Schools and small training labs want to teach robot programming on a real arm that fits a workbench. We sell to them from a catalogue and need a six-axis desktop arm with a three-finger claw. Students will use it for pick-and-place exercises, about four hours a day, indoors at 10 to 35 °C.

Beginners will drive it into things. A knocked finger should need no spare part. When the stop button is pressed or the supply fails, the arm must keep its pose and not fall on a hand. No lead may hang outside the arm where it can be caught. A school technician should be able to take out one joint without stripping the rest.

The arm is bolted to bench plates that our customers already have. They also have the desk supplies. Between lessons it stays bolted down under a shelf, and one person carries it when the room changes.

| Item | Target or limit |
|---|---|
| Volume | 150 a year |
| Payload | 0.25 kg at full reach |
| Reach, level, from the turning axis to the grip | at least 500 mm |
| Picking from straight above, at bench height | 220 to 300 mm in front of the turning axis |
| Sweep about the vertical | at least 270° |
| Quarter turn about the vertical | 2 s or less |
| Objects gripped | 20 to 80 mm across |
| Return to a taught point | within 0.5 mm |
| Footprint | at most 300 × 200 mm |
| Bench plate | four M6 screws from below, on 200 × 140 mm |
| Height when parked | at most 500 mm |
| Mass | at most 8.5 kg |
| Supply | 24 V DC, 200 W |
| Production cost | below €4,500 |

**Design reasoning**

**What the reach costs in torque**

I start with the link lengths, because they set the pitch motors. The shoulder axis sits 155 mm above the bench. From there I take 128, 155 and 130 mm between the pitch axes, then 224 mm from the wrist to the open fingertips. With the first link leaning 30° forward and the rest level, the tips are 128 × sin 30° + 155 + 130 + 224 = 573 mm out. Closed fingers are about 17 mm shorter, so the grip is at 556 mm.

With the claw pointing straight down and its tips 10 mm above the bench, the same chain reaches about 340 mm. Longer links would buy reach nobody asked for, and all of it would be paid for at the shoulder.

I estimate the moving masses at 0.69 kg for the lower link, 1.00 for the tube link, 0.37 for the upper link, 0.47 for the wrist and 0.45 for the claw, plus the payload. The worst pose for the shoulder has the first two links leaning back 60° and the rest level. The moments add up to 0.89 kg m, or 8.7 N m. The other pitch axes, with everything beyond them level, need about 6.0, 2.9 and 1.2 N m.

**Joints that hold still**

Geared hobby servos are cheap, but half a degree of play at the shoulder is 573 × 0.0087 = 5 mm at the fingertips, and I have 0.5 mm. Motors in the base with belts up the arm would lighten it, but the belts would have to cross up to three pitch axes. So each pitch joint gets its own frameless brushless motor and a 100:1 strain-wave reducer, whose crossed roller bearing carries one side of the joint.

| Axis | Motor, N m | Rated at joint, N m | Needed, N m |
|---|---|---|---|
| Shoulder | 0.2 | 12.8 | 8.7 |
| Lower elbow | 0.12 | 8.4 | 6.0 |
| Upper elbow | 0.09 | 4.4 | 2.9 |
| Wrist | 0.05 | 2.0 | 1.2 |

A spring-applied brake on each rotor holds the pose. The shoulder's 0.2 N m brake holds 20 N m through the reducer, and the wrist's 0.06 holds 6. The stop button feeds the brakes directly, so they close whatever the controllers do.

The vertical axis lifts nothing, so a fifth strain-wave drive would be money badly spent. A NEMA 17 stepper drives it through two belt stages of 4:1. With the arm out its inertia is about 0.3 kg m², and the rated 4 N m gives 13 rad/s², so it reaches 60°/s in under 0.1 s.

**Two plates, one for torque and one for leads**

A link on one side only would save parts. But the rotor shafts are solid, so the leads have no way through the drive. I put a plate on each side, 59 mm apart. The near plate is screwed to the reducer's output. The far plate turns on a hub in a 6802 bearing, and the hub's 12 mm bore passes a 3.2 mm bundle of six cores: power, brakes and a CAN pair. Nothing else crosses a pitch axis.

The plates are milled from 7075, 12.5 mm thick below and 8.5 above. A solid lower plate would weigh about 0.40 kg, so I hollow them from the inside and close them with 1.2 mm sheet. The hollow far plates carry the bundle; bores in the near ones let the reducers reach in. Hardened pins in grooves of the far plates stop each pitch joint 3° past its limits.

Between the elbows runs a bought carbon tube, 40 × 34 mm, bonded on turned sleeves. It saves only about 30 g over aluminium. Each elbow and the wrist is a round 54 mm housing that holds the whole drive and comes off its sleeve on four screws. That is the technician's spare unit.

**A turning axis with a hole in it**

The leads also have to pass the vertical axis. A slip ring would give endless turning, but the brief asks for 270°. At ±150° a loose bundle in a bore at least 26 mm wide can simply twist, gripped at both ends. Two 50 × 65 × 7 bearings stand 18 mm apart, so the 8.7 N m puts about 480 N on each, and a wave spring takes out their play.

The base is a wedge with its connectors on the rear slope. Milled from solid, its block would weigh 8.4 kg. At 150 a year a pattern for sand casting pays and a die does not. Casting asks for 3.5 mm walls and 1.2° of draft; seats, threads and vents are milled afterwards.

The foot is a milled plate, 250 × 167 mm. With the arm out sideways, the overturning moment about its long edge is up to 0.62 kg m against 0.39 from base and turret. The arm would tip, so the bench screws are essential.

**Fingers that give way**

Each finger has a worm gearmotor and a 14:32 spur pair, rated 0.75 N m. At 122 mm from root to point that is 6 N. Three fingers with rubber at an assumed friction of 0.5 hold 9 N; the payload weighs 2.5 N. The worm keeps the grip without power.

The same worm could break in a knock. So the gear drives the finger through a tolerance ring that slips at 0.9 N m, and the fingertip is hinged, held by a spring of 110 N on a 4 mm lever. That 0.44 N m is about 6 N at the point, so the tip stays put under the grip alone, with little to spare.

Roll uses a planetary gearmotor in the wrist tube. Its worst load is 0.25 kg hung on one opened fingertip, 110 mm off the axis: 0.27 N m against 0.3 rated. A strain-wave drive would be stiffer, but play here mainly turns the object about its own axis.

**Putting it together**

Bearings, yaw shaft and pulley go into the casting, and six long screws from below pull pulley, shaft and turret together. The belt drive follows. The base's leads are plugged in with the foot hanging 100 mm below, then the foot closes it. Each joint is wired on the bench; the elbows and the wrist then slide into their tubes. Each link gets its drive plate first, then the bundle is joined at a coupler, then the idle plate goes on. Service runs the same way back.

**Against the brief**

- Payload: met on rated torque at the pitch axes. Roll has only about 10% in hand, before friction and the fingers' own imbalance, and is to be tested. The grip rests on an assumed friction and is to be tested.
- Reach: met, 556 mm to the closed grip.
- Picking from above: met, to about 340 mm; at 220 mm the elbows are still inside their limits.
- Sweep: met, 300°.
- Quarter turn: met, about 1.6 s at 60°/s.
- Objects: met. The points meet after 19° of their 30° inward travel and open to a 220 mm circle.
- Return within 0.5 mm: to be tested, with the stiffness of the whole chain.
- Footprint and bench plate: met, 250 × 167 mm, M6 threads on 200 × 140.
- Parked height: met. Folded, the wrist axis is at 408 mm and the top at about 438.
- Mass: the first estimate is 6.9 kg; my link-by-link sum comes nearer 7.6. Both are under 8.5, but it has to be weighed.
- Supply: not shown yet. Pitch motors at peak torque take 5.0 A × 24 V = 120 W, the stepper's fuse allows 36, claw motors take 12, brakes 11 and the fan 1: 180 W, which leaves 20 for logic. The brakes still to come for yaw and roll, at up to 3 W each like the shoulder's, will take 6 of those. Logic and the converters' losses have to be added up; if they need more than the other 14, the controller must cap the motors' currents. All six brakes together will take 17 W, or 0.71 A, which would overload the 0.5 A fuse now in the model, so theirs must become 1 A, as much as the stop button's contacts bear.
- Holding without power: met at the pitch axes, missed at yaw and roll. These have no brake: yaw may coast after a stop, and an off-centre load may turn the roll; how far is to be tested. Before release both axes must get a spring-applied brake fed through the stop button: yaw on its countershaft, since none fits under the motor, and roll behind its motor, where one small enough has still to be found. The yaw brake's holder has to be worked out too: it must hang from the belt bracket, which slides to tighten the belt, and get past belt and guard.
- Knocked finger: to be tested. After a slip the finger has to find its zero again.
- No outside leads: met for the arm's own. The supply and data cables leave the base at the rear and must be led clear of the arm's sweep. One joint out at a time: met at the elbows and the wrist, once the plates beside them are off; missed at the shoulder, whose drive comes out only with the arm off and the base open to unplug and unscrew it. Before any arm is sold, the shoulder block, into which motor and brake are bonded, must be screwed on from outside and its leads need plugs within reach, so that the base stays shut and only the arm comes off first; room for screws and plugs has to be worked out. The model still lacks the yaw and roll brakes, and its shoulder block can still be unplugged and unscrewed only with the base open.
- Four hours a day at 10 to 35 °C: heat in the closed joints is to be tested in a room at 35 °C. The base has a fan.
- Cost: not costed; parts and labour have to be summed against the €4,500 before release. The belt-driven yaw, one joint board used four times, shared brakes and shafts, the casting and the bought tubes serve it.

One more weak spot: the wrist sleeve's collar is so thin that its screw holes end flat, 0.8 mm under the visible face. Overlong screws would mark it.

design.py (build123d, millimetres) builds the pieces and their assembly, and ends with product, the parts list, where each made piece names the folder of its shop programs. Its other words: bodies: what moves as one, the first standing still; joins: how the copies of a body hold; joints: a tree, each at 0 in the pose drawn; stops: copies that meet at the end of a range; couples: gears, screws, belts and cables; followers: pushed along until they touch; springs: their two ends; cables: drawn only; order: each copy with the way it comes from, and how far; show: about six seconds of the product at work; stands: false if it is held, hung or bolted down; mounted: what a wall, door or bench holds; yearly: how many are made in a year; spec: the ratings, loads, sizes and flows of such a product; drives: what moves each axis; tools: tool points with their payload. Part 1 of 4:

FILE: design.py
"""Six-axis desk arm with a three-finger claw.

Each link has its origin on its own axis, z along the link and y along the pitch axes. The drive side is -y, the idle
side, which carries the cables, +y. Round pieces of a pitch joint are drawn with their z at the joint's y.
"""

import functools
from math import acos, atan2, cos, degrees, hypot, pi, radians, sin, sqrt, tan

from build123d import *


YAW_X, SHOULDER_Z = 33, 155
LOWER_LENGTH, TUBE_LENGTH, UPPER_LENGTH = 128, 155, 130
SHOULDER, LOWER_ELBOW, UPPER_ELBOW, WRIST = -51.5, 71, 58.5, 56.7
OVERRUN = 3  # from a limit to its stop pin
LIMITS = {"yaw": (-150, 150), "shoulder": (-60, 30), "lower elbow": (0, 90), "upper elbow": (-90, 90), "wrist": (-90, 90),
          "roll": (-120, 120), "finger": (-30, 35), "tip": (0, 30)}  # from the straight arm

# Threads and fits
PITCH = {2: 0.4, 2.5: 0.45, 3: 0.5, 4: 0.7, 5: 0.8, 6: 1}
CLEARANCE = {2: 2.4, 2.5: 2.9, 3: 3.4, 4: 4.5, 5: 5.5}
COUNTERBORE = {2: 4.2, 2.5: 4.9, 3: 6, 4: 7.6, 5: 9.5}
K5, G6, N7, PRESS, SNUG, SLIP, BOND, LEAD = 0.005, 0.01, 0.01, 0.02, 0.02, 0.04, 0.06, 0.3
DOWEL = 3
DOT, DOT_PITCH, DOT_INSET = 1.1, 4.5, 4.5

# Bearings: bore, outside, width
YAW_BEARING, COUNTER_BEARING, IDLE_BEARING, ROLL_BEARING = (50, 65, 7), (8, 16, 5), (15, 24, 5), (30, 41, 5)
ROTOR_BEARING, INPUT_BEARING, PINION_BEARING = (4, 9, 4), (6, 13, 5), (3, 7, 3)

# Leads, each the diameter of its bundle of cores, and the printed pieces that grip them
BUS, PALM_BUS, CLAW_LEADS, RIBBON, LEADS, WIRES, YAW_BUNDLE = 3.2, 2.5, 2, 1.3, 1.8, 1.4, 6.8
PINCH, SLIT, PRINT_PLAY, PRINT_WALL = 0.2, 0.8, 0.2, 1.2  # a grip is smaller than its bundle, whose cores go in one by one through the slit
CLIP_WIDTH, CLIP_LENGTH, CLIP_Z, CLIP_DISTANCE, CHAMBER_Y = 4.6, 5, 12.8, 35, 12.5
TIE, TIE_POST, TIE_DROP = (2.5, 1), 2, 3

# Foot and base housing
FOOT_LENGTH, FOOT_WIDTH, FOOT_TOP, FOOT_EDGE = 250, 167, 10, 1.5
TABLE_HOLES = (200, 140)  # M6 from below
FOOT_SCREWS = [(x, y) for x in (-113, -64, 20, 82) for y in (-71, 71)]
BASE_FRONT, BASE_REAR, BASE_SIDE, DECK, REAR_HEIGHT, BASE_EDGE = 118, -122, 79, 92.5, 26.5, 2
DECK_REAR = BASE_REAR + DECK - REAR_HEIGHT
WALL, ROOF, DRAFT, CAST_FILLET = 3.5, 4.5, 1.2, 3
VENT_X, VENT_Z, VENT_LENGTH, VENT_HEIGHT, VENT_PITCH, VENTS = -36, 52, 30, 4, 8.2, 7
SLANT_WIDTH, SLANT_RISE, SLANT_PITCH = 3.3, 11.5, 7.7
BASE_BAND_Z, BASE_BAND_END, SLOT_DEPTH = 39.5, 74.5, 6
CHEVRON_Y, CHEVRON_Z, CHEVRON_PITCH, CHEVRON_ARM, CHEVRON_STROKE, CHEVRON_DEPTH = 60, 80, 6.5, 2.2, 1.7, 0.6
BUTTON_X, BUTTON_Z, BUTTON_THREAD = 101, 76, (10, 0.75)
SOCKET_X, SOCKET_Y, SOCKET_Z, SOCKET_TILT, SOCKET_THREAD, SOCKET_SEAT, SOCKET_DEPTH = -73, 39, 72.5, 33, (16, 1.5), 19.5, 6.5

# Yaw drive
TOWER_D, TOWER_END, YAW_LIP, YAW_BORE, YAW_SHOULDER = 82, 61, 61, 34, 54
YAW_SEAT_END, YAW_SEAT_TOP, YAW_SHAFT_TOP, RETAINER_BOLTS, RETAINER_FACE = TOWER_END + 1.5, DECK - 4.5, 96.5, 74, TOWER_END - 2.5
YAW_SHIM, YAW_SPRING, YAW_SPRING_STRIP, YAW_SPRING_WAVES = 0.5, (50.5, 54, 1.5), 0.6, 6  # the spring is 2.2 high when free, and gives 200 N
YAW_RINGS = (YAW_SEAT_TOP - YAW_BEARING[2], YAW_SEAT_END + YAW_SHIM)
YAW_SPRING_SEAT = YAW_RINGS[1] - YAW_SPRING[2]
YAW_BOLTS, YAW_ENCODER, YAW_ENCODER_SEAT = 42, (56, 66, 1.5), RETAINER_FACE + 1
YAW_SHELF = YAW_ENCODER_SEAT - 2 * YAW_ENCODER[2] - 0.5
YAW_SEAT, YAW_STOP, YAW_STOP_R, YAW_STOP_DEPTH, YAW_STOP_SEAT = YAW_BEARING[1] - N7, (3, 8), 35.5, 2.5, 5.2
BELT_PITCH, YAW_TEETH, COUNTER_TEETH, BELT_Z, BELT_WIDTH = 5, 60, 15, 39.5, 9  # HTD 5M
FINE_PITCH, LARGE_TEETH, MOTOR_TEETH, FINE_Z, FINE_WIDTH = 2, 80, 20, 66.5, 6  # GT2
YAW_PULLEY_D, COUNTER_PULLEY_D = (BELT_PITCH * n / pi - 1.14 for n in (YAW_TEETH, COUNTER_TEETH))
LARGE_PULLEY_D, MOTOR_PULLEY_D = (FINE_PITCH * n / pi - 0.51 for n in (LARGE_TEETH, MOTOR_TEETH))
GROOVE_WIDTH, GROOVE_DEPTH, GROOVE_TIP, PULLEY_WEB = 3.3, 2.1, 0.45, 52
COUNTER_WAY, COUNTER_DISTANCE, STEPPER_WAY, STEPPER_DISTANCE = 148, 75.05, 263, 72.5  # belts of 355 and 250
COUNTER_AT = (YAW_X + COUNTER_DISTANCE * cos(radians(COUNTER_WAY)), COUNTER_DISTANCE * sin(radians(COUNTER_WAY)))
STEPPER_AT = (COUNTER_AT[0] + STEPPER_DISTANCE * cos(radians(STEPPER_WAY)), COUNTER_AT[1] + STEPPER_DISTANCE * sin(radians(STEPPER_WAY)))
BRACKET_BOTTOM, BRACKET_TOP, STEPPER_FACE, TENSION = 52, 64, 60, 3
COUNTER_SEAT, COUNTER_LIP = COUNTER_BEARING[1] + 0.03, BRACKET_BOTTOM + 1  # the play is for retaining compound
BRACKET_POSTS, GUARD_POSTS = [(2, 60), (-7, -51), (-60, 8)], [(50, -55), (50, 55)]
GUARD_Z, GUARD_FLOOR, GUARD_TOP, GUARD_WALL, GUARD_RADII, GUARD_SCREW_Z = 34.5, 2, 50, 1.6, (53, 18), BRACKET_TOP - 5
GUARD_EYE, ANCHOR_Y, ANCHOR_Z = GUARD_RADII[0] + 1.5, 8, 111
GUARD_NOTCH, GUARD_NOTCH_AT = (4.5, 17), -14  # depth and width of the room for the motor's corner, and its place along the straight wall
STEPPER_BOLTS, STEPPER_PILOT, STEPPER_LENGTH = 31, 22, 40  # NEMA 17
FAN_Y, FAN_Z, FAN_BOLTS = -61, 42, 32
MAIN_BOARD, MAIN_BOARD_X, MAIN_HOLES = (110, 76, 1.6), 45, (100, 66)
MAIN_PLUGS = {"supply": (-48, 2), "host": (-48, 20), "stepper": (-48, -17), "stepper encoder": (-33, -33), "fan": (-16, -33), "stop": (36, -33),
              "yaw encoder": (48, 0), "shoulder": (48, 18), "bus": (48, -18)}
SHOULDER_BOARD = Pos(MAIN_BOARD_X, 49, FOOT_TOP) * Rot(0, 0, -90)

# Plinth and shoulder block; the block's origin is on the shoulder axis
PLINTH_LENGTH, PLINTH_WIDTH, PLINTH_BOTTOM, PLINTH_EDGE, PLINTH_TOP, PLINTH_BLEND = 120, 76, DECK + 1, 109, 115, 2
BLOCK_HALF, BLOCK_SIDE, BLOCK_BOTTOM, EAVES, RIDGE, BLOCK_EDGE = 51, 26, PLINTH_TOP - SHOULDER_Z, 25, 51, 0.6
BLOCK_SCREWS = [(x, y) for x in (-40, 40) for y in (-9, 15)]
BLOCK_DOWELS, LAMP_GROOVE_Y, LAMP_GROOVE_DEPTH = [(-40, 3), (40, 3)], 5, 13
BLOCK_WALL, COVER, COVER_INSET = 3.5, 1.9, 1.5
COVER_SCREWS = [(-45, 19.5), (0, 44.5), (45, 19.5)]
LAMP_Y, LAMP_Z, LAMP_D, BLOCK_BAND_Z, BLOCK_BAND_END = (-17.5, -10), 18.5, 5.5, -22, 20.5

# Side plates: y runs along the link, z from the inner face outward
GAP = 29.5
LOWER_THICK, LOWER_RADIUS, LOWER_END, LOWER_END_HALF, LOWER_CORNER = 12.5, 35, 24.5, 27, 8
UPPER_THICK, UPPER_RADII, UPPER_WAIST = 8.5, (28, 24), 200
PLATE_EDGE, PLATE_INNER_EDGE = 2, 1
PLATE_WALL, PLATE_FLOOR, SKIN, SKIN_INSET, BOSS_D, CABLE_SLOT = 3, 2.5, 1.21, 1.5, 28, 7.5
CAP_THREAD, OUTPUT_SINK = (10, 0.75), {"lower": 3.2, "upper": 1.8}  # the screws' heads lie under the rings
CAPS = {"shoulder": (36, 25, 10.5), "lower elbow": (31, 20, 10), "upper elbow": (29, 18, 8.5), "wrist": (26.5, 16.5, 8)}  # ring, cap, height
RING_HEIGHT = 4.5
# Hardened stop pins, for the drives' peak torque: diameter, length, distance from the axis, and angle from the z of the piece that holds them
STOPS = {"shoulder": (4, 20, 28, 150), "lower elbow": (4, 14, 19, 0), "upper elbow": (3, 14, 19.3, 0), "wrist": (3, 14, 19.3, 0)}
STOP_TOP, LINK_JOINTS = GAP + 4, {"lower": ("shoulder", "lower elbow"), "upper": ("upper elbow", "wrist")}
JOINT_BOARD, JOINT_HOLES = (20, 60, 1), [(-7, -10), (7, 10)]
JOINT_PLUGS = {"near": (0, 26), "far": (0, -26), "motor": (-5, -19), "hall": (4, -19), "encoder": (4, 19), "brake": (-5, 19), "lamp": (-6.7, 12.8)}
COUPLER = (15, 14, 4)

# Idle side of every pitch joint
HUB_D, HUB_BORE, HUB_BOLTS, HUB_PILOT, HUB_GRIP, HUB_DOWEL, HUB_DOWEL_R = 30, 12, 21, 15, 4.3, 2.5, 11
HUB_END, IDLE_SEAT, IDLE_FACE, HUB_BACK, HUB_TOP = 14.8, 17, 23, 25.5, GAP + 4
IDLE_BORE, ENCODER_D, LEAD_SLOT, LEAD_SLOT_R, LEAD_SLOT_WAY = IDLE_BEARING[1] + SNUG, 31, (8, 3.4), 14.7, 65
IDLE_GROOVE, SHROUD_END = (25.1, 0.7), GAP - 0.4  # groove for an internal spiral retaining ring, 24
HUB_RING = (14.3, 17.1)  # groove and outside of the hub's spiral ring, which has no lugs because it goes on inside the outer one
WINDOW, WINDOW_FLOOR = (21, 16.5), 9  # the leads' way out of a joint: across, along y, and how near it comes to the axis
LEAD_SLOT_END = WINDOW[1] - 2.5

# Strain-wave joints. face is the y of a reducer's seat, length runs from there to its output flange
SIZE_17 = dict(length=22, body=62, output=44, pilot=54, square=51, screw=4, bolts=27, bolt=3)
SIZE_11 = dict(length=22, body=40, output=30, pilot=40, square=33.2, screw=3, bolts=21, bolt=3)
SIZE_8 = dict(length=20, body=30, output=22, pilot=31, square=26, screw=2.5, bolts=17, bolt=2.5)
REDUCERS = {"shoulder": dict(SIZE_17, face=-14, stator=50, rotor=32, brake=33), "lower elbow": dict(SIZE_11, face=-14, stator=38, rotor=24, brake=33),
            "upper elbow": dict(SIZE_11, face=-12, stator=38, rotor=24, brake=33), "wrist": dict(SIZE_8, face=-14, stator=30, rotor=18, brake=28)}
FLANGE, OUTPUT_PILOT, INPUT_SEAT, WAVE_START, STATOR_START, ROTOR_START = 4, 2, -2, -8, 2.5, 3.5  # the last four from the reducer's seat
STATOR_END, BRAKE_Y, BRAKE_END = 0.5, 1, 10
ROTOR_SEAT, ROTOR_END, ROTOR_BEARING_Y, STRAIN_RATIO = 10, INPUT_BEARING[0], BRAKE_END - ROTOR_BEARING[2] - 0.5, 100
WAVE_WASHER, WAVE_THREAD, REDUCER_PLUG = (3.2, 9, 0.8), (3, 6.5), (10, 3)  # the plug closes the hole through which the wave generator is screwed on

# Knuckles and tubes: z runs from the joint into the tube
KNUCKLE_D, TUBE_BORE, ARM_TUBE_D, WRIST_TUBE_D = 54, 34, 40, 37
KNUCKLES = {"lower elbow": (-27, 2), "upper elbow": (-24, 6), "wrist": (-18.5, 4)}  # back, and its edge
LOWER_COLLAR, ELBOW_COLLAR, WRIST_COLLAR, WRIST_LIP = 32, 42, 30, (42, 1.5)
SPIGOT_D, SPIGOT_BORE, BOND_LENGTH, SEAM, BOSS_TOP = TUBE_BORE - 0.3, 31, 30, 23, 26
KNUCKLE_SCREWS = [(side * x, y) for side in (-1, 1) for x, y in ((22.6, -2), (17.5, 14.3))]
KNUCKLE_DOWEL, KNUCKLE_GRIP = (21.5, 6.3), 25.5
LAND_Y, LAND_LENGTH, LANDED = -15.5, 36, ("lower elbow", "upper elbow")  # flats under the reducer's cover
TRAY_SCREWS, TRAY_FOOT, TRAY_WALL, INSERT = [(-13, -2), (13, -2)], 2.5, 3, (3, 2.5)  # brass inserts, M2
LOWER_TRAY, TRAY = (-8, 72), (9.3, 50)  # y and z of the board's middle; the two in the arm tube lie side by side

# Claw: z runs along the wrist, x along the first finger's arm
PALM_BACK, PALM_SEAM, PALM_FRONT, PALM_END, PALM_WAIST, ARM_HALF, ARM_ROOT = 95.5, 98.5, 116.5, 79.5, 31, 11, 60
PALM_EDGE, PALM_CORNER, PALM_CEILING, PALM_ROOM, FORK_FLOOR = 2, 3.5, 114.5, 55, 104.5
BEZEL_D, BEZEL_HEIGHT, BEZEL_SEAT, LENS_D = 38, 6, 32, 26
WRIST_TUBE_END, ROLL_SEAT, ROLL_MOTOR_FACE, SPIGOT_END, DRIVER_TOP, PALM_BOARD_Z = 94, 96.5, 100.5, 104, 107, 110
ROLL_MOTOR, ROLL_MOTOR_PILOT, ROLL_MOTOR_SCREWS = (16, 54), 7, [(0, -6), (0, 6)]
DRIVER_D, DRIVER_BOLTS, ROLL_CABLE_R, ROLL_SLOT, HOME_MAGNET = 52, 46.5, 10.8, 4.6, (4, 2)
ROLL_BORE, ROLL_GROOVE, ROLL_STOP, ROLL_STOP_WAY = ROLL_BEARING[1] + SNUG, (29.2, 0.7), (2.5, 6), 30
DRIVER_SLOT, DRIVER_WEB, ROLL_LEAD_WAYS, COIL_CLIP_Z = (9, 6.3), SPIGOT_END + 0.5, (5.5, -6.5), 70
PALM_BOARD, PALM_SCREWS, PALM_DOWEL = (52, 10, 1), [(33, 12), (47.5, 9)], (42, 9.5)
PALM_PLUGS = {"bus": (-4, 0), "roll": (10.5, -15), "finger": (21, -3)}
ROOT_R, ROOT_Z, FINGER_WIDTH, FINGER_HALF, FINGER_LEAN, FINGER_KINK, FINGER_END, TIP_Z = 68, 106, 10, 7.75, 11, 54, 68, 60
TIP_X = FINGER_KINK * tan(radians(FINGER_LEAN))
TIP_WIDTH, TIP_POINT, POINT_WIDTH, LINK_DOTS, LINK_EDGE = 6.1, (-41.5, 58), 3.2, (14, 5.5, 9), 0.6  # the dots' start, place across and count
TIP_POCKET, TIP_SLOT, TIP_SILL, TIP_FLOORS = (-5.8, 6.6), 6.4, 2, (-4.6, -6.6)  # from the tip's pin
POINT_OUT, POINT_IN = ((TIP_POINT[0] + 1.25 * side, TIP_POINT[1] + side) for side in (1, -1))
PAD, PAD_SINK = (1.5, 3, 20), 1.3  # a rubber strip, let into the inner face of each point
PAD_SEAT = Pos(POINT_IN[0], 0, POINT_IN[1]) * Rot(0, degrees(atan2(POINT_IN[0] + FINGER_HALF, POINT_IN[1] - TIP_SILL)), 0) * Pos(PAD_SINK, 0, 0)
PIN_D, PIN_HEAD, PIN_HEIGHT = 4, 7.5, 2
PIN_THREAD, PIN_SOCKET, PIN_STEM, PIN_RELIEF, BUSH_D = 2.5, 4.8, 4.2, 1.3, 6
FINGER_TEETH, PINION_TEETH, PINION_SHIFT, GEAR_Y, GEAR_WIDTH = 32, 14, 0.3, 1, 3.5
SPUR_MODULE, SPUR_BACKLASH, PINION_WIDTH = 0.5, 0.05, 3.7
CLUTCH, MOTOR_SCREW_HOLE = (9, 10, 3), 2.2  # a tolerance ring's shaft, bore and width
POST_Y, POST_WIDTH, POST_BORE = FINGER_WIDTH / 2 + 0.3, 9.2, PINION_BEARING[1] + SNUG  # carries the far end of the pinion's shaft
POST_POCKET = ROOT_Z + POST_WIDTH / 2 + 0.4
PINION_R = ROOT_R - SPUR_MODULE * (FINGER_TEETH + PINION_TEETH) / 2
FINGER_MOTOR, FINGER_MOTOR_Y, FINGER_MOTOR_SCREWS, CLAW_SHAFT = (32, 10, 12), -4.4, (-6.5, 1), 3
SPRING_LENGTH, SPRING_FREE, SPRING_D, SPRING_WIRE, SPRING_COILS = 26, 34, 6.6, 1.3, 14  # 110 N on the lobe holds the tip to 0.44 N m
LOBE_X, LOBE_R, BARREL_X, BARREL_D, PLUNGER_HEAD = 4, 3.55, 1.75, 6.9, 9  # across the finger's leaning part from the tip's pin
PLUNGER_LIFT = LOBE_X * sin(radians(LIMITS["tip"][1]))
BARREL = Pos(TIP_X, 0, TIP_Z) * Rot(0, FINGER_LEAN, 0) * Pos(BARREL_X, 0, -LOBE_R)  # the plunger's face in the link

UP = (Align.CENTER, Align.CENTER, Align.MIN)
ACROSS, FLIP = Rot(-90, 0, 0), Rot(180, 0, 0)


# Sketches and features that many pieces share

def polar(radius, angle):
    return radius * cos(radians(angle)), radius * sin(radians(angle))


def bolt_circle(diameter, count, start=0):
    return [polar(diameter / 2, start + 360 * k / count) for k in range(count)]


def square(side, other=None):
    return [(x * side / 2, y * (other or side) / 2) for x in (-1, 1) for y in (-1, 1)]


def drive_side(y):
    return Plane((0, y, 0), (1, 0, 0), (0, -1, 0))


def idle_side(y):
    return Plane((0, y, 0), (1, 0, 0), (0, 1, 0))


def level(z):
    return Plane.XY.offset(z)


def spots(points, z, down=False):
    """Places at the given x and y on a face that looks up, or down."""
    return [Pos(x, y, z) * (FLIP if down else Location()) for x, y in points]


def outline(corners, plane=Plane.XY):
    """A sketch through the corners. A third number is a corner's radius, or its chamfer if negative."""
    with BuildSketch() as sketch:
        turn = sum(a[0] * b[1] - b[0] * a[1] for a, b in zip(corners, [*corners[1:], corners[0]]))
        Polygon(*[c[:2] for c in (corners if turn > 0 else corners[::-1])], align=None)
        for x, y, size in (c for c in corners if len(c) == 3):
            corner = sketch.vertices().sort_by_distance((x, y, 0))[0]
            fillet(corner, size) if size > 0 else chamfer(corner, -size)
    return plane * sketch.sketch


def half_section(*corners):
    """Corners as (radius, z), for a revolve about z."""
    return outline(corners, Plane.XZ)


def rounded(sketch, radius):
    """The sketch with its outer corners rounded, as a cutter leaves a pocket."""
    with BuildSketch() as result:
        add(sketch)
        offset(amount=-radius, kind=Kind.ARC)
        offset(amount=radius, kind=Kind.ARC)
    return result.sketch


def inset(sketch, amount):
    with BuildSketch() as result:
        add(sketch)
        offset(amount=-amount, kind=Kind.INTERSECTION)
    return result.sketch


class Bore(BasePartObject):
    """A hole down from its place, in steps of (diameter, depth), with a lead-in and a drill's point if asked for."""

    def __init__(self, *steps, lead=0, point=False):
        rim, top = [(0, 0), (steps[0][0] / 2 + lead, 0)], lead
        for diameter, depth in steps:
            rim += [(diameter / 2, -top), (diameter / 2, -depth)]
            top = depth
        rim.append((0, -top - point * steps[-1][0] / 2 / tan(radians(70))))
        wire = Wire.make_polygon([(r, 0, z) for r, z in dict.fromkeys(rim)])
        super().__init__(Solid.revolve(Face(wire), 360, Axis.Z), mode=Mode.SUBTRACT)


def Tapped(size, depth, point=True):
    return Bore((size, depth), (size - PITCH[size], depth + 2 * PITCH[size]), point=point)


def Reamed(diameter, depth):
    return Bore((diameter, depth), (round(diameter - 0.2, 1), depth + 0.7), lead=LEAD, point=True)


def Counterbored(size, sink, depth):
    return Bore((COUNTERBORE[size], sink), (CLEARANCE[size], depth))


def Countersunk(size, depth):
    """For ISO 10642."""
    return Bore((CLEARANCE[size], depth), lead=(2.24 * size - CLEARANCE[size]) / 2)


def Dot():
    return Cone(0, DOT / 2, DOT / 2, align=(Align.CENTER, Align.CENTER, Align.MAX), mode=Mode.SUBTRACT)


def Rod(diameter, start, end, mode=Mode.ADD):
    with Locations((0, 0, start)):
        Cylinder(diameter / 2, end - start, align=UP, mode=mode)


def Flat(distance, start, end):
    """A flat on a shaft along z, facing +x."""
    with Locations((distance, 0, start)):
        Box(3, 12, end - start, align=(Align.MIN, Align.CENTER, Align.MIN), mode=Mode.SUBTRACT)


def d_section(diameter, play=0):
    """A motor shaft's section: a flat 0.5 deep that faces +x."""
    with BuildSketch() as sketch:
        Circle((diameter + play) / 2)
        with Locations(((diameter + play) / 2 - 0.5, 0)):
            Rectangle(1, diameter, align=(Align.MIN, Align.CENTER), mode=Mode.SUBTRACT)
    return sketch.sketch


def tie_post(y, z, thick, spoke):
    """Half a sleeve on a spoke, against which a cable tie draws the leads that cross the yaw axis; a rim keeps the tie on."""
    outside, end = (YAW_BUNDLE + TIE_POST) / 2, z - TIE_DROP - 0.5
    with BuildPart() as post:
        with Locations((-TIE_POST / 2, y, 0)):
            Rod(2 * outside, end, z + thick)
            Rod(2 * outside + 1.6, end - 1, end)
        with Locations((0, y, z)):
            Box(spoke, YAW_BUNDLE, thick, align=(Align.MAX, Align.CENTER, Align.MIN))
        with Locations((0, y, 0)):
            Rod(YAW_BUNDLE, end - 1, z + thick, Mode.SUBTRACT)
        split(bisect_by=Plane.YZ.offset(-TIE_POST / 2), keep=Keep.BOTTOM)
    return post.part


def slant_band(end):
    """The ends of the slots of a slanted vent, about the band's middle line."""
    count, half = round((end + SLANT_RISE / 4) / SLANT_PITCH - 0.5), SLANT_RISE / 2
    middles = [k * SLANT_PITCH for k in range(-count, count + 1)]
    return [[(y, middle - y) for y in (max(middle - half, -end), min(middle + half, end))] for middle in middles]


def strokes(lines, width):
    with BuildSketch() as sketch:
        for a, b in lines:
            with Locations(((a[0] + b[0]) / 2, (a[1] + b[1]) / 2)):
                SlotCenterToCenter(hypot(b[0] - a[0], b[1] - a[1]), width, rotation=degrees(atan2(b[1] - a[1], b[0] - a[0])))
    return sketch.sketch


def involute(module, teeth, backlash, shift=0):
    """A gear's outline, 20 degrees, with a tooth on +x."""
    pitch, angle = module * teeth / 2, radians(20)
    base, root, tip = pitch * cos(angle), pitch - (1.25 - shift) * module, pitch + (1 + shift) * module
    roll = lambda r: tan(acos(min(base / r, 1))) - acos(min(base / r, 1))
    half = lambda r: degrees((pi * module / 2 + 2 * shift * module * tan(angle) - backlash) / (2 * pitch) + roll(pitch) - roll(r))
    low, edges = max(base, root), []
    for at in (360 * k / teeth for k in range(teeth)):
        flank = lambda side, radii: [polar(r, at + side * half(r)) for r in radii]
        rise, fall = flank(-1, (low, (low + tip) / 2, tip)), flank(1, (tip, (low + tip) / 2, low))
        gap = [fall[-1], polar(root, at + half(low)), polar(root, at + 360 / teeth - half(low)), polar(low, at + 360 / teeth - half(low))]
        edges += [Edge.make_three_point_arc(*rise), Edge.make_line(rise[-1], fall[0]), Edge.make_three_point_arc(*fall)]
        edges += [Edge.make_line(a, b) for a, b in zip(gap, gap[1:]) if hypot(a[0] - b[0], a[1] - b[1]) > 1e-6]
    return Face(Wire(edges))


# Base

def make_foot():
    with BuildPart() as foot:
        with BuildSketch():
            RectangleRounded(FOOT_LENGTH, FOOT_WIDTH, 2.5)
        extrude(amount=FOOT_TOP)
        fillet(foot.faces().sort_by(Axis.Z)[-1].edges(), FOOT_EDGE)
        # a tray for the boards' leads, with a post under each of their screws
        with BuildSketch(level(FOOT_TOP)):
            RectangleRounded(226, 130, 8)
            with Locations(*main_holes()):
                Circle(3.5, mode=Mode.SUBTRACT)
            with Locations(*shoulder_board_holes()):
                Circle(2.3, mode=Mode.SUBTRACT)
        extrude(amount=-6, mode=Mode.SUBTRACT)
        with Locations(*spots(main_holes(), FOOT_TOP)):
            Tapped(3, 6)
        with Locations(*spots(shoulder_board_holes(), FOOT_TOP)):
            Tapped(2, 4)
        with Locations(*spots(square(*TABLE_HOLES), 0, down=True)):
            Bore((6, FOOT_TOP))
        with Locations(*spots(FOOT_SCREWS, 0, down=True)):
            Counterbored(4, 5, FOOT_TOP)
    return foot.part


def main_holes():
    return [(MAIN_BOARD_X + x, y) for x, y in square(*MAIN_HOLES)]


def shoulder_board_holes():
    return [tuple((SHOULDER_BOARD * Pos(hole)).position)[:2] for hole in JOINT_HOLES]


def base_profile(grow=0):
    """The housing from the side."""
    lean = grow * tan(radians(22.5))
    return [(BASE_REAR - grow, FOOT_TOP), (BASE_FRONT + grow, FOOT_TOP), (BASE_FRONT + grow, DECK + grow),
            (DECK_REAR - lean, DECK + grow), (BASE_REAR - grow, REAR_HEIGHT + lean)]


def socket_places():
    return [Pos(SOCKET_X, y, SOCKET_Z) * Rot(0, -SOCKET_TILT, 0) for y in (-SOCKET_Y, SOCKET_Y)]


def cast_post(diameter, end):
    """A drafted post that hangs from the deck, with its fillet."""
    radius, ceiling = diameter / 2, DECK - ROOF
    top = radius + (ceiling - end) * tan(radians(DRAFT))
    return half_section((0, end), (radius, end), (top, ceiling, CAST_FILLET), (top + CAST_FILLET + 0.2, ceiling),
                        (top + CAST_FILLET + 0.2, ceiling + 1), (0, ceiling + 1))


@functools.cache
def base_room(stock=0):
    """The hollow of the casting; stock is left on the ends of tower and posts"""
    with BuildPart() as tower:
        revolve(cast_post(TOWER_D, TOWER_END - stock), Axis.Z)
    with BuildPart() as post:
        revolve(cast_post(11, BRACKET_TOP - stock), Axis.Z)
    with BuildSketch() as plan:  # with a rib for each of the foot's screws
        with Locations(((BASE_FRONT + BASE_REAR) / 2, 0)):
            Rectangle(BASE_FRONT - BASE_REAR - 2 * WALL, 2 * (BASE_SIDE - WALL))
        for x, y in FOOT_SCREWS:
            corner = x < DECK_REAR - 20
            with Locations((x - 4 * corner, y * 1.07)):
                RectangleRounded(10 + 8 * corner, 20, 4.9, mode=Mode.SUBTRACT)
    with BuildPart() as room:
        extrude(level(FOOT_TOP - 4) * rounded(plan.sketch, 5.5), DECK, taper=DRAFT)
        under = DECK_REAR + ROOF * tan(radians(22.5))
        extrude(outline([(under - DECK + ROOF, 0), (130, 0), (130, DECK - ROOF), (under, DECK - ROOF, 8)], Plane.XZ), BASE_SIDE, both=True, mode=Mode.INTERSECT)
        roof = [f for f in room.faces() if f.normal_at().Z > 0.5]
        fillet([e for f in roof for e in f.edges() if sum(e in g.edges() for g in roof) == 1], CAST_FILLET)
        with Locations((YAW_X, 0)):
            add(tower.part, mode=Mode.SUBTRACT)
        with Locations(*BRACKET_POSTS, *GUARD_POSTS):
            add(post.part, mode=Mode.SUBTRACT)
        # pads for the connectors
        for place in socket_places():
            with BuildSketch(Plane(place).offset(-6)):
                Circle(12)
            with BuildSketch(Plane(place).offset(4)):
                Circle(21)
            loft(mode=Mode.SUBTRACT)
    return room.part


def side_dots():
    """The row of dots up the front of each side, along the deck and down the slope."""
    _, *corners = base_profile(-DOT_INSET)
    corners[0], dots = (corners[0][0], FOOT_TOP + DOT_INSET), []
    for a, b in zip(map(Vector, corners), map(Vector, corners[1:])):
        count = round((b - a).length / DOT_PITCH)
        dots += [tuple(a + (b - a) * k / count)[:2] for k in range(count)]
    return dots


def chevrons():
    points = [(side * (CHEVRON_Y + k * CHEVRON_PITCH + CHEVRON_ARM / 2), side) for side in (-1, 1) for k in (-1, 0, 1)]
    return [[(y - side * CHEVRON_ARM, CHEVRON_Z + CHEVRON_ARM), (y, CHEVRON_Z), (y - side * CHEVRON_ARM, CHEVRON_Z - CHEVRON_ARM)] for y, side in points]


def yaw_stop_arc():
    """Half the angle of the groove's centre line."""
    return LIMITS["yaw"][1] + OVERRUN - degrees(0.5 / YAW_STOP_R)


def make_base_housing():
    with BuildPart() as housing:
        side = base_profile()
        extrude(outline(side[:2] + [(*c, BASE_EDGE) for c in side[2:]], Plane.XZ), BASE_SIDE, both=True)
        fillet([e for e in housing.edges() if abs(e.center().Y) > BASE_SIDE - 0.1 and e.center().Z > FOOT_TOP + 1], BASE_EDGE)
        add(base_room(), mode=Mode.SUBTRACT)
        # seat of the yaw bearings, the stop pin's groove, screw holes
        with Locations(*spots([(YAW_X, 0)], TOWER_END, down=True)):
            Bore((YAW_SEAT, YAW_SEAT_TOP - TOWER_END), (YAW_LIP, DECK), lead=0.5)
            with PolarLocations(RETAINER_BOLTS / 2, 4, 45):
                Tapped(3, 7)
        with BuildSketch(level(DECK)):
            SlotArc(CenterArc((YAW_X, 0), YAW_STOP_R, -yaw_stop_arc(), 2 * yaw_stop_arc(), mode=Mode.PRIVATE), YAW_STOP[0] + 1)
        extrude(amount=-YAW_STOP_DEPTH, mode=Mode.SUBTRACT)
        with Locations(*spots(FOOT_SCREWS, FOOT_TOP, down=True)):
            Tapped(4, 8.5)
        with Locations(*spots(BRACKET_POSTS + GUARD_POSTS, BRACKET_TOP, down=True)):
            Tapped(4, 8.5)
        # vents and dots on both sides
        for y in (-BASE_SIDE, BASE_SIDE):
            with BuildSketch(drive_side(y)):
                with Locations((VENT_X, VENT_Z)), GridLocations(0, VENT_PITCH, 1, VENTS):
                    RectangleRounded(VENT_LENGTH, VENT_HEIGHT, 1.7)
            extrude(amount=SLOT_DEPTH, both=True, mode=Mode.SUBTRACT)
            with Locations(*[Pos(x, y, z) * Rot(-90 if y > 0 else 90, 0, 0) for x, z in side_dots()]):
                Dot()
        # slanted vent and chevrons in front
        front = Plane.YZ.offset(BASE_FRONT)
        extrude(front * Pos(0, BASE_BAND_Z) * strokes(slant_band(BASE_BAND_END), SLANT_WIDTH), -SLOT_DEPTH, mode=Mode.SUBTRACT)
        extrude(front * strokes([c[k:k + 2] for c in chevrons() for k in (0, 1)], CHEVRON_STROKE), -CHEVRON_DEPTH, mode=Mode.SUBTRACT)
        with Locations(drive_side(-BASE_SIDE) * Pos(BUTTON_X, BUTTON_Z)):
            Bore((BUTTON_THREAD[0], 8))
        with Locations(*[place * Pos(0, 0, 8) for place in socket_places()]):
            Bore((SOCKET_SEAT, 8), (SOCKET_THREAD[0], 17))
    return housing.part


def make_yaw_shaft():
    """Six long screws draw pulley, shaft and plinth together from below; two short ones keep the pulley on while the turret is off."""
    bore, seat, collar = YAW_BORE / 2, (YAW_BEARING[0] - SNUG) / 2, (YAW_SHOULDER - SLIP) / 2
    with BuildPart() as shaft:
        revolve(half_section((bore, YAW_SEAT_END, -0.5), (seat, YAW_SEAT_END, -0.5), (seat, YAW_SEAT_TOP), (collar, YAW_SEAT_TOP),
                             (collar, YAW_SHAFT_TOP, -0.5), (bore, YAW_SHAFT_TOP, -0.5)), Axis.Z)
        with Locations(*spots(turret_screws(), YAW_SHAFT_TOP)):
            Bore((CLEARANCE[4], YAW_SHAFT_TOP - YAW_SEAT_END))
        with Locations(*spots(pulley_screws(), YAW_SEAT_END, down=True)):
            Tapped(4, 8.5)
    return shaft.part


def turret_screws():
    return bolt_circle(YAW_BOLTS, 6)


def pulley_screws():
    return bolt_circle(YAW_BOLTS, 2, 30)


def make_yaw_spacer():
    """It parts the outer rings, which a wave spring under the lower inner ring preloads back to back."""
    outside, length = YAW_BEARING[1] / 2 - 0.1, YAW_RINGS[0] - YAW_RINGS[1] - YAW_BEARING[2]
    with BuildPart() as spacer:
        revolve(half_section((YAW_LIP / 2 - 0.5, 0), (outside, 0, -LEAD), (outside, length, -LEAD), (YAW_LIP / 2 - 0.5, length)), Axis.Z)
    return spacer.part


def make_yaw_retainer():
    """Its spigot centres it in the bearings' seat and clamps the outer rings, over a shim peeled to leave them 0.03 proud. Its recess centres the encoder's head."""
    rim, spigot, recess, bore = TOWER_D / 2 + 0.5, (YAW_SEAT - SLIP) / 2, (YAW_ENCODER[1] + BOND) / 2, YAW_LIP / 2
    with BuildPart() as retainer:
        revolve(half_section((recess, RETAINER_FACE, -LEAD), (rim, RETAINER_FACE), (rim, TOWER_END), (spigot, TOWER_END), (spigot, YAW_SEAT_END, -LEAD),
                             (bore, YAW_SEAT_END), (bore, YAW_ENCODER_SEAT), (recess, YAW_ENCODER_SEAT)), Axis.Z)
        with Locations(*spots(bolt_circle(RETAINER_BOLTS, 4, 45), TOWER_END)):
            Bore((CLEARANCE[3], TOWER_END - RETAINER_FACE))
    return retainer.part


def belt_groove(rim):
    """One HTD 5M groove on +x, with the rounded tips of the teeth beside it."""
    half, floor = GROOVE_WIDTH / 2, rim - GROOVE_DEPTH
    tip = Vector(sqrt((rim - GROOVE_TIP) ** 2 - (half + GROOVE_TIP) ** 2), half + GROOVE_TIP)
    crest = tip.normalized() * rim
    with BuildSketch() as sketch:
        with BuildLine():
            ThreePointArc((floor + half, -half), (floor, 0), (floor + half, half))
            for side in (-1, 1):
                Line((floor + half, side * half), (tip.X, side * half))
                RadiusArc((tip.X, side * half), (crest.X, side * crest.Y), -side * GROOVE_TIP)
            Polyline((crest.X, -crest.Y), (rim + 1, -crest.Y), (rim + 1, crest.Y), (crest.X, crest.Y))
        make_face()
    return sketch.sketch


def make_yaw_pulley():
    rim, pilot, low = YAW_PULLEY_D / 2, (YAW_BORE - SLIP) / 2, BELT_Z - 1
    high, ring_seat, ring_top = low + BELT_WIDTH + 2, (YAW_ENCODER[0] - BOND) / 2, YAW_SHELF + YAW_ENCODER[2]
    groove, neck = belt_groove(rim), YAW_BEARING[0] / 2
    with BuildPart() as pulley:
        revolve(half_section((13, PULLEY_WEB, 1.5), (27, PULLEY_WEB), (27, high - 4), (rim - 6, high - 4), (rim - 6, low), (rim, low), (rim, high),
                             (33, high), (33, YAW_SHELF), (ring_seat, YAW_SHELF), (ring_seat, ring_top, -LEAD), (YAW_SHOULDER / 2, ring_top),
                             (YAW_SHOULDER / 2, YAW_SPRING_SEAT), (neck, YAW_SPRING_SEAT), (neck, YAW_SEAT_END, -LEAD), (pilot, YAW_SEAT_END),
                             (pilot, YAW_SEAT_END + 3, -0.5), (13, YAW_SEAT_END + 3, 1.5)), Axis.Z)
        with BuildSketch(level(low)), PolarLocations(0, YAW_TEETH):
            add(groove)
        extrude(amount=high - low, mode=Mode.SUBTRACT)
        with Locations(*spots(turret_screws() + pulley_screws(), YAW_SEAT_END)):
            Bore((CLEARANCE[4], YAW_SEAT_END - PULLEY_WEB))
    return pulley.part


def make_belt_bracket():
    thick = BRACKET_TOP - BRACKET_BOTTOM
    with BuildPart() as bracket:
        extrude(outline([(-60, FAN_Y, 4), (1, FAN_Y, 4), (1, -42, 8), (-13, -18, 14), (-13, 18, 14), (-4, 42, 10), (11, 50, 5), (11, 63, 4), (-2, 70, 5),
                         (-44, 54, 12), (-68, 14, 10), (-66.5, 0, 8), (-60, -6, 6)], level(BRACKET_BOTTOM)), thick)
        # room behind the supply's connector
        with Locations((-62, -SOCKET_Y, 0)):
            Rod(12, BRACKET_BOTTOM, BRACKET_TOP, Mode.SUBTRACT)
        with Locations(*spots([COUNTER_AT], BRACKET_TOP)):
            Bore((COUNTER_SEAT, BRACKET_TOP - COUNTER_LIP), (COUNTER_BEARING[1] - 2, thick), lead=LEAD)
        with BuildSketch(level(BRACKET_BOTTOM)):
            with Locations(STEPPER_AT):
                RectangleRounded(45, 46, 5)
        extrude(amount=STEPPER_FACE - BRACKET_BOTTOM, mode=Mode.SUBTRACT)
        # the motor slides to tighten the first belt, the whole bracket to tighten the second
        with BuildSketch(level(BRACKET_BOTTOM)):
            with Locations(STEPPER_AT):
                SlotCenterToCenter(TENSION, STEPPER_PILOT + 0.5, rotation=STEPPER_WAY)
                with Locations(*square(STEPPER_BOLTS)):
                    SlotCenterToCenter(TENSION, CLEARANCE[3], rotation=STEPPER_WAY)
            with Locations(*BRACKET_POSTS):
                SlotCenterToCenter(TENSION, CLEARANCE[4], rotation=COUNTER_WAY)
        extrude(amount=thick, mode=Mode.SUBTRACT)
        with Locations(*fan_screws()):
            Bore((3, 8))
    return bracket.part


def make_belt_guard():
    """A pan under pulley and belt, which keeps the leads off them and holds the fixed end of those that cross the yaw axis."""
    pan = lambda less: Pos(YAW_X, 0) * Rot(0, 0, COUNTER_WAY) * belt_outline(*(radius - less for radius in GUARD_RADII), COUNTER_DISTANCE)
    opening, cup = 28, PULLEY_HUBS[0][1] - 5.5
    wall_way = COUNTER_WAY + degrees(acos((GUARD_RADII[0] - GUARD_RADII[1]) / COUNTER_DISTANCE))
    with BuildPart() as guard:
        extrude(level(GUARD_Z) * pan(0), GUARD_TOP - GUARD_Z)
        with Locations(*GUARD_POSTS):
            Rod(12, GUARD_Z, BRACKET_TOP)
        with Locations((YAW_X + GUARD_EYE, 0)):
            Rod(5, GUARD_TOP - CLIP_LENGTH, GUARD_TOP)
        extrude(level(GUARD_Z + GUARD_FLOOR) * pan(GUARD_WALL), GUARD_TOP, mode=Mode.SUBTRACT)
        with Locations(*spots(GUARD_POSTS, GUARD_Z, down=True)):
            Bore((8, GUARD_SCREW_Z - GUARD_Z), (CLEARANCE[4], BRACKET_TOP))
        # a cup round the small pulley's hub, and a notch for the motor that ends the wall square on both sides
        with Locations(COUNTER_AT):
            Rod(21 + 2 * GUARD_WALL, cup - GUARD_WALL, GUARD_Z)
            Rod(21, cup, GUARD_TOP, Mode.SUBTRACT)
        with BuildSketch(level(GUARD_Z)):
            with Locations(Pos(YAW_X, 0) * Rot(0, 0, wall_way) * Pos(GUARD_RADII[0], GUARD_NOTCH_AT)):
                RectangleRounded(2 * GUARD_NOTCH[0], GUARD_NOTCH[1], 2)
            with Locations((YAW_X, 0)):
                Circle(opening / 2)
            with Locations((YAW_X + GUARD_EYE, 0)):  # grips the yaw encoder's lead
                Circle((LEADS - PINCH) / 2)
                Rectangle(5, SLIT, align=(Align.MIN, Align.CENTER))
        extrude(amount=GUARD_TOP - GUARD_Z, mode=Mode.SUBTRACT)
        with Locations((YAW_X, 0)):
            add(tie_post(0, GUARD_Z, GUARD_FLOOR, opening / 2))
    return guard.part


def fan_screws():
    return [drive_side(FAN_Y) * Pos(VENT_X + side * FAN_BOLTS / 2, FAN_Z + FAN_BOLTS / 2) for side in (-1, 1)]


def make_countershaft():
    seat, width = (COUNTER_BEARING[0] + K5) / 2, COUNTER_BEARING[2]
    end, low, high = (COUNTER_BEARING[0] - SLIP) / 2, BELT_Z - 9, FINE_Z + 15
    with BuildPart() as shaft:
        revolve(half_section((0, low), (end, low, -0.5), (end, COUNTER_LIP - 0.5), (seat, COUNTER_LIP), (seat, COUNTER_LIP + width),
                             (5, COUNTER_LIP + width), (5, BRACKET_TOP - width), (seat, BRACKET_TOP - width), (seat, BRACKET_TOP),
                             (end, BRACKET_TOP + 0.5), (end, high, -0.5), (0, high)), Axis.Z)
        Flat(3.5, low, low + 7)
        Flat(3.5, high - 7, high)
    return shaft.part


# Turret

def make_plinth():
    height = PLINTH_TOP - PLINTH_BOTTOM
    with BuildPart() as plinth:
        with BuildSketch(level(PLINTH_EDGE)):
            Rectangle(PLINTH_LENGTH, PLINTH_WIDTH)
        with BuildSketch(level(PLINTH_TOP)):
            Rectangle(2 * BLOCK_HALF, 2 * BLOCK_SIDE)
        loft()
        extrude(plinth.faces().sort_by(Axis.Z)[0], PLINTH_EDGE - PLINTH_BOTTOM)
        fillet(plinth.edges().filter_by_position(Axis.Z, PLINTH_EDGE - 0.1, PLINTH_EDGE + 0.1), PLINTH_BLEND)
        with BuildSketch(level(PLINTH_BOTTOM)):
            RectangleRounded(PLINTH_LENGTH, PLINTH_WIDTH, PLINTH_BLEND)
        extrude(amount=height, mode=Mode.INTERSECT)
        with Locations(*spots([(0, 0)], PLINTH_BOTTOM, down=True)):
            Bore((YAW_SHOULDER, YAW_SHAFT_TOP - PLINTH_BOTTOM), (YAW_BORE, height), lead=LEAD)
        with Locations(*spots(turret_screws(), YAW_SHAFT_TOP, down=True)):
            Tapped(4, 12.5)
        with Locations(*spots(BLOCK_SCREWS, PLINTH_BOTTOM, down=True)):
            Counterbored(5, height - 8.5, height)
        with Locations(*spots(BLOCK_DOWELS, PLINTH_TOP)):
            Reamed(DOWEL - PRESS, 5)
        with Locations(*spots([(YAW_STOP_R, 0)], PLINTH_BOTTOM, down=True)):
            Reamed(YAW_STOP[0] - PRESS, YAW_STOP_SEAT)
        with BuildSketch(level(PLINTH_BOTTOM)):
            with GridLocations(80, 56, 2, 2):
                RectangleRounded(32, 13, 5)
            with GridLocations(105, 0, 2, 1):
                RectangleRounded(10, 34, 4.9)
        extrude(amount=13, mode=Mode.SUBTRACT)
    return plinth.part


def make_lead_anchor():
    """Bonded into the plinth's bore, it holds the turning end of the leads that cross the yaw axis"""
    outside = YAW_BORE - PRINT_PLAY
    with BuildPart() as anchor:
        add(tie_post(ANCHOR_Y, ANCHOR_Z, PLINTH_TOP - ANCHOR_Z, outside / 2))
        Rod(outside, 0, PLINTH_TOP, Mode.INTERSECT)
        add(ring(outside - 2 * GUARD_WALL, outside, ANCHOR_Z, PLINTH_TOP))
    return anchor.part


def block_outline():
    return outline([(-BLOCK_HALF, BLOCK_BOTTOM), (BLOCK_HALF, BLOCK_BOTTOM), (BLOCK_HALF, EAVES), (0, RIDGE), (-BLOCK_HALF, EAVES)])


def idle_seat(toward):
    """From the drive side the chamber and the idle bearing's seat with its groove; from the idle side the encoder's recess, and a slot for its plug to the window."""
    with Locations(drive_side(BRAKE_END)):
        Bore((IDLE_BORE, IDLE_SEAT + IDLE_BEARING[2] - BRAKE_END), (IDLE_BEARING[1] - 3, GAP - BRAKE_END), lead=LEAD)
    with Locations(drive_side(IDLE_SEAT)):
        Cylinder(IDLE_GROOVE[0] / 2, IDLE_GROOVE[1], align=UP, mode=Mode.SUBTRACT)
    with Locations(idle_side(GAP)):
        Bore((ENCODER_D + BOND, GAP - IDLE_FACE))
    extrude(lead_slot(-toward * LEAD_SLOT_WAY), LEAD_SLOT_END - GAP, mode=Mode.SUBTRACT)


def lead_slot(angle):
    with BuildSketch(idle_side(GAP)) as sketch:
        with PolarLocations(LEAD_SLOT_R, 1, angle):
            SlotOverall(*LEAD_SLOT, rotation=90)
    return sketch.sketch

def window(z):
    """The opening through which a joint's leads, with their plugs on, go to its board."""
    with BuildSketch(level(z)) as sketch:
        RectangleRounded(*WINDOW, 4.9, align=(Align.CENTER, Align.MIN))
    return sketch.sketch


def stop_pin_end(joint):
    """The free end of a stop pin, in the piece that holds it; z points along the pin, out of that piece."""
    _, _, radius, angle = STOPS[joint]
    return Rot(0, angle, 0) * Pos(0, 0, radius) * idle_side(STOP_TOP).location


def stop_pin_hole(joint, face):
    diameter, length, *_ = STOPS[joint]
    with Locations(stop_pin_end(joint) * Pos(0, 0, face - STOP_TOP)):
        Reamed(diameter - PRESS, length - STOP_TOP + face)


def motor_seat(size):
    """Pilot and screw holes of a strain-wave reducer, and the seats of stator and brake."""
    with Locations(drive_side(size["face"])):
        Bore((size["pilot"], STATOR_START), (size["stator"], STATOR_END - size["face"]), (size["brake"], BRAKE_END - size["face"]), lead=LEAD)
        with Locations(*square(size["square"])):
            Tapped(size["screw"], 2 * size["screw"] + 1)


def make_shoulder_block():
    near, size = drive_side(-BLOCK_SIDE), REDUCERS["shoulder"]
    with BuildPart() as block:
        extrude(Plane.XZ * block_outline(), BLOCK_SIDE, both=True)
        fillet(block.edges().filter_by(Axis.Y).filter_by_position(Axis.Z, 0, RIDGE + 1), 1.5)
        chamfer([e for e in block.edges() if abs(e.center().Y) > BLOCK_SIDE - 0.1], BLOCK_EDGE)
        extrude(near * rounded(inset(block_outline(), COVER_INSET), 2.5), -COVER, mode=Mode.SUBTRACT)
        # room for the reducer, pockets before and behind the motor, and a slot for the lamps' leads
        with BuildSketch(mode=Mode.PRIVATE) as room:
            add(inset(block_outline(), BLOCK_WALL))
            with Locations(*COVER_SCREWS):
                Circle(4, mode=Mode.SUBTRACT)
        extrude(near * rounded(room.sketch, 3.3), -BLOCK_SIDE - size["face"], mode=Mode.SUBTRACT)
        inner = BLOCK_HALF - BLOCK_WALL
        for side in (-1, 1):
            pocket = outline([(side * x, z, 6.5) for x, z in ((31.5, -31), (inner, -31), (inner, 14), (31.5, 14))])
            extrude(near * pocket, BLOCK_WALL - 2 * BLOCK_SIDE, mode=Mode.SUBTRACT)
        with BuildSketch(near):
            with Locations((37, 15)):
                SlotOverall(15, 7, rotation=90)
        extrude(amount=-BLOCK_SIDE + 7, mode=Mode.SUBTRACT)
        motor_seat(size)
        idle_seat(-1)
        with Locations(drive_side(COVER - BLOCK_SIDE)), Locations(*COVER_SCREWS):
            Tapped(2.5, 3.8)
        stop_pin_hole("shoulder", BLOCK_SIDE)
        # underside, with the window and a groove from it to the front pocket
        extrude(window(BLOCK_BOTTOM), -BLOCK_BOTTOM - WINDOW_FLOOR, mode=Mode.SUBTRACT)
        extrude(level(BLOCK_BOTTOM) * strokes([[(0, LAMP_GROOVE_Y), (33.2, LAMP_GROOVE_Y)]], 6.6), LAMP_GROOVE_DEPTH, mode=Mode.SUBTRACT)
        with Locations(*spots(BLOCK_SCREWS, BLOCK_BOTTOM, down=True)):
            Bore((5, 13))
        with Locations(*spots(BLOCK_DOWELS, BLOCK_BOTTOM, down=True)):
            Reamed(DOWEL + 0.03, 5.5)
        # lamps and slanted vent in front
        front = Plane.YZ.offset(BLOCK_HALF)
        with Locations(*[front * Pos(y, LAMP_Z) for y in LAMP_Y]):
            Bore((LAMP_D, 2.5), (2, 13), lead=0.5)
        extrude(front * Pos(0, BLOCK_BAND_Z) * strokes(slant_band(BLOCK_BAND_END), SLANT_WIDTH), -SLOT_DEPTH, mode=Mode.SUBTRACT)
    return block.part


def make_shoulder_cover():
    with BuildPart() as cover:
        with BuildSketch():
            add(rounded(inset(block_outline(), COVER_INSET + 0.2), 2.5))
            Circle(REDUCERS["shoulder"]["body"] / 2 + 0.5, mode=Mode.SUBTRACT)
            with Locations(*COVER_SCREWS):
                Circle(CLEARANCE[2.5] / 2, mode=Mode.SUBTRACT)
        extrude(amount=COVER)
    return cover.part


# Side plates

def lower_outline():
    with BuildSketch() as sketch:
        end = LOWER_LENGTH + LOWER_END
        way = degrees(atan2(end, LOWER_END_HALF) - acos(LOWER_RADIUS / hypot(end, LOWER_END_HALF)))
        x, y = polar(LOWER_RADIUS, way)
        with BuildLine():
            Polyline((x, y), (LOWER_END_HALF, end), (-LOWER_END_HALF, end), (-x, y))
            ThreePointArc((-x, y), (0, -LOWER_RADIUS), (x, y))
        make_face()
        fillet(sketch.vertices().group_by(Axis.Y)[-1], LOWER_CORNER)
    return sketch.sketch


def upper_outline():
    """Two round ends and, on each side, one hollow arc that touches both."""
    a, b = (radius + UPPER_WAIST for radius in UPPER_RADII)
    along = (a * a - b * b + UPPER_LENGTH ** 2) / (2 * UPPER_LENGTH)
    centre, far = Vector(sqrt(a * a - along * along), along), Vector(0, UPPER_LENGTH)
    p, q = centre * (UPPER_RADII[0] / a), far + (centre - far) * (UPPER_RADII[1] / b)
    with BuildSketch() as sketch:
        with BuildLine():
            ThreePointArc((-p.X, p.Y), (0, -UPPER_RADII[0]), p)
            ThreePointArc(q, (0, UPPER_LENGTH + UPPER_RADII[1]), (-q.X, q.Y))
            for side in (-1, 1):
                ThreePointArc((side * p.X, p.Y), (side * (centre.X - UPPER_WAIST), along), (side * q.X, q.Y))
        make_face()
    return sketch.sketch


def plate_dots(shape):
    wire = inset(shape, DOT_INSET).wire()
    count = round(wire.length / DOT_PITCH)
    return [tuple(wire @ (k / count))[:2] for k in range(count)]


def stop_sweeps(link):
    """Where each stop pin runs in its plate: the pin, the joint's y, and two angles from the plate's x, to which the pin's own angle is added."""
    if link == "lower":
        (a, b), (c, d) = LIMITS["shoulder"], LIMITS["lower elbow"]
        return [("shoulder", 0, 90 - b - OVERRUN, 90 - a + OVERRUN), ("lower elbow", LOWER_LENGTH, 90 + c - OVERRUN, 90 + d + OVERRUN)]
    a, b = (LIMITS[joint][1] + OVERRUN for joint in LINK_JOINTS[link])
    return [("upper elbow", 0, 270 - a, 270 + a), ("wrist", UPPER_LENGTH, 90 - b, 90 + b)]


def stop_slots(link, play, longer=0):
    with BuildSketch() as sketch:
        for joint, y, start, end in stop_sweeps(link):
            diameter, _, radius, angle = STOPS[joint]
            trim = degrees((play / 2 - longer) / radius)
            SlotArc(CenterArc((0, y), radius, start + angle + trim, end - start - 2 * trim, mode=Mode.PRIVATE), diameter + play)
    return sketch.sketch


def hollow_plate(shape, thick, room):
    """A plate with its rounded edges and dots, a rebate for the skin."""
    with BuildPart() as plate:
        extrude(shape, thick)
        fillet(plate.faces().sort_by(Axis.Z)[-1].edges(), PLATE_EDGE)
        fillet(plate.faces().sort_by(Axis.Z)[0].edges(), PLATE_INNER_EDGE)
        extrude(inset(shape, SKIN_INSET), SKIN, mode=Mode.SUBTRACT)
        extrude(room, thick - PLATE_FLOOR, mode=Mode.SUBTRACT)
        with Locations(*spots(plate_dots(shape), thick)):
            Dot()
    return plate.part


def middle_room(shape, length, bosses=(BOSS_D, BOSS_D)):
    """The hollow between the bosses at the two ends"""
    with BuildSketch() as room:
        add(inset(shape, PLATE_WALL))
        with Locations((0, length / 2)):
            Rectangle(80, length - 12, mode=Mode.INTERSECT)
        for y, diameter in zip((0, length), bosses):
            with Locations((0, y)):
                Circle(diameter / 2, mode=Mode.SUBTRACT)
    return rounded(room.sketch, 4.9)


def link_sizes(link):
    """Outline, length and thickness of a link's plates."""
    return (lower_outline(), LOWER_LENGTH, LOWER_THICK) if link == "lower" else (upper_outline(), UPPER_LENGTH, UPPER_THICK)


def hub_dowels(length):
    return [(0, -HUB_DOWEL_R), (0, length + HUB_DOWEL_R)]


def output_seat(joint):
    """How far a reducer's output flange reaches into its plate."""
    return REDUCERS[joint]["length"] - REDUCERS[joint]["face"] - GAP


def drive_plate(link):
    shape, length, thick = link_sizes(link)
    with BuildPart() as plate:
        add(hollow_plate(shape, thick, middle_room(shape, length, [REDUCERS[joint]["body"] + 6 for joint in LINK_JOINTS[link]])))
        # each reducer reaches into the plate, and its output flange sits in a pilot
        for y, joint in zip((0, length), LINK_JOINTS[link]):
            size, seat = REDUCERS[joint], output_seat(joint)
            with Locations(*spots([(0, y)], 0, down=True)):
                Bore((size["body"] + 1.5, seat - OUTPUT_PILOT))
            with Locations(*spots([(0, y)], seat - OUTPUT_PILOT, down=True)):
                Bore((size["output"], OUTPUT_PILOT), (CAP_THREAD[0], thick), lead=LEAD)
            with Locations((0, y, thick)), PolarLocations(size["bolts"] / 2, 6):
                Counterbored(size["bolt"], OUTPUT_SINK[link], thick)
    return plate.part
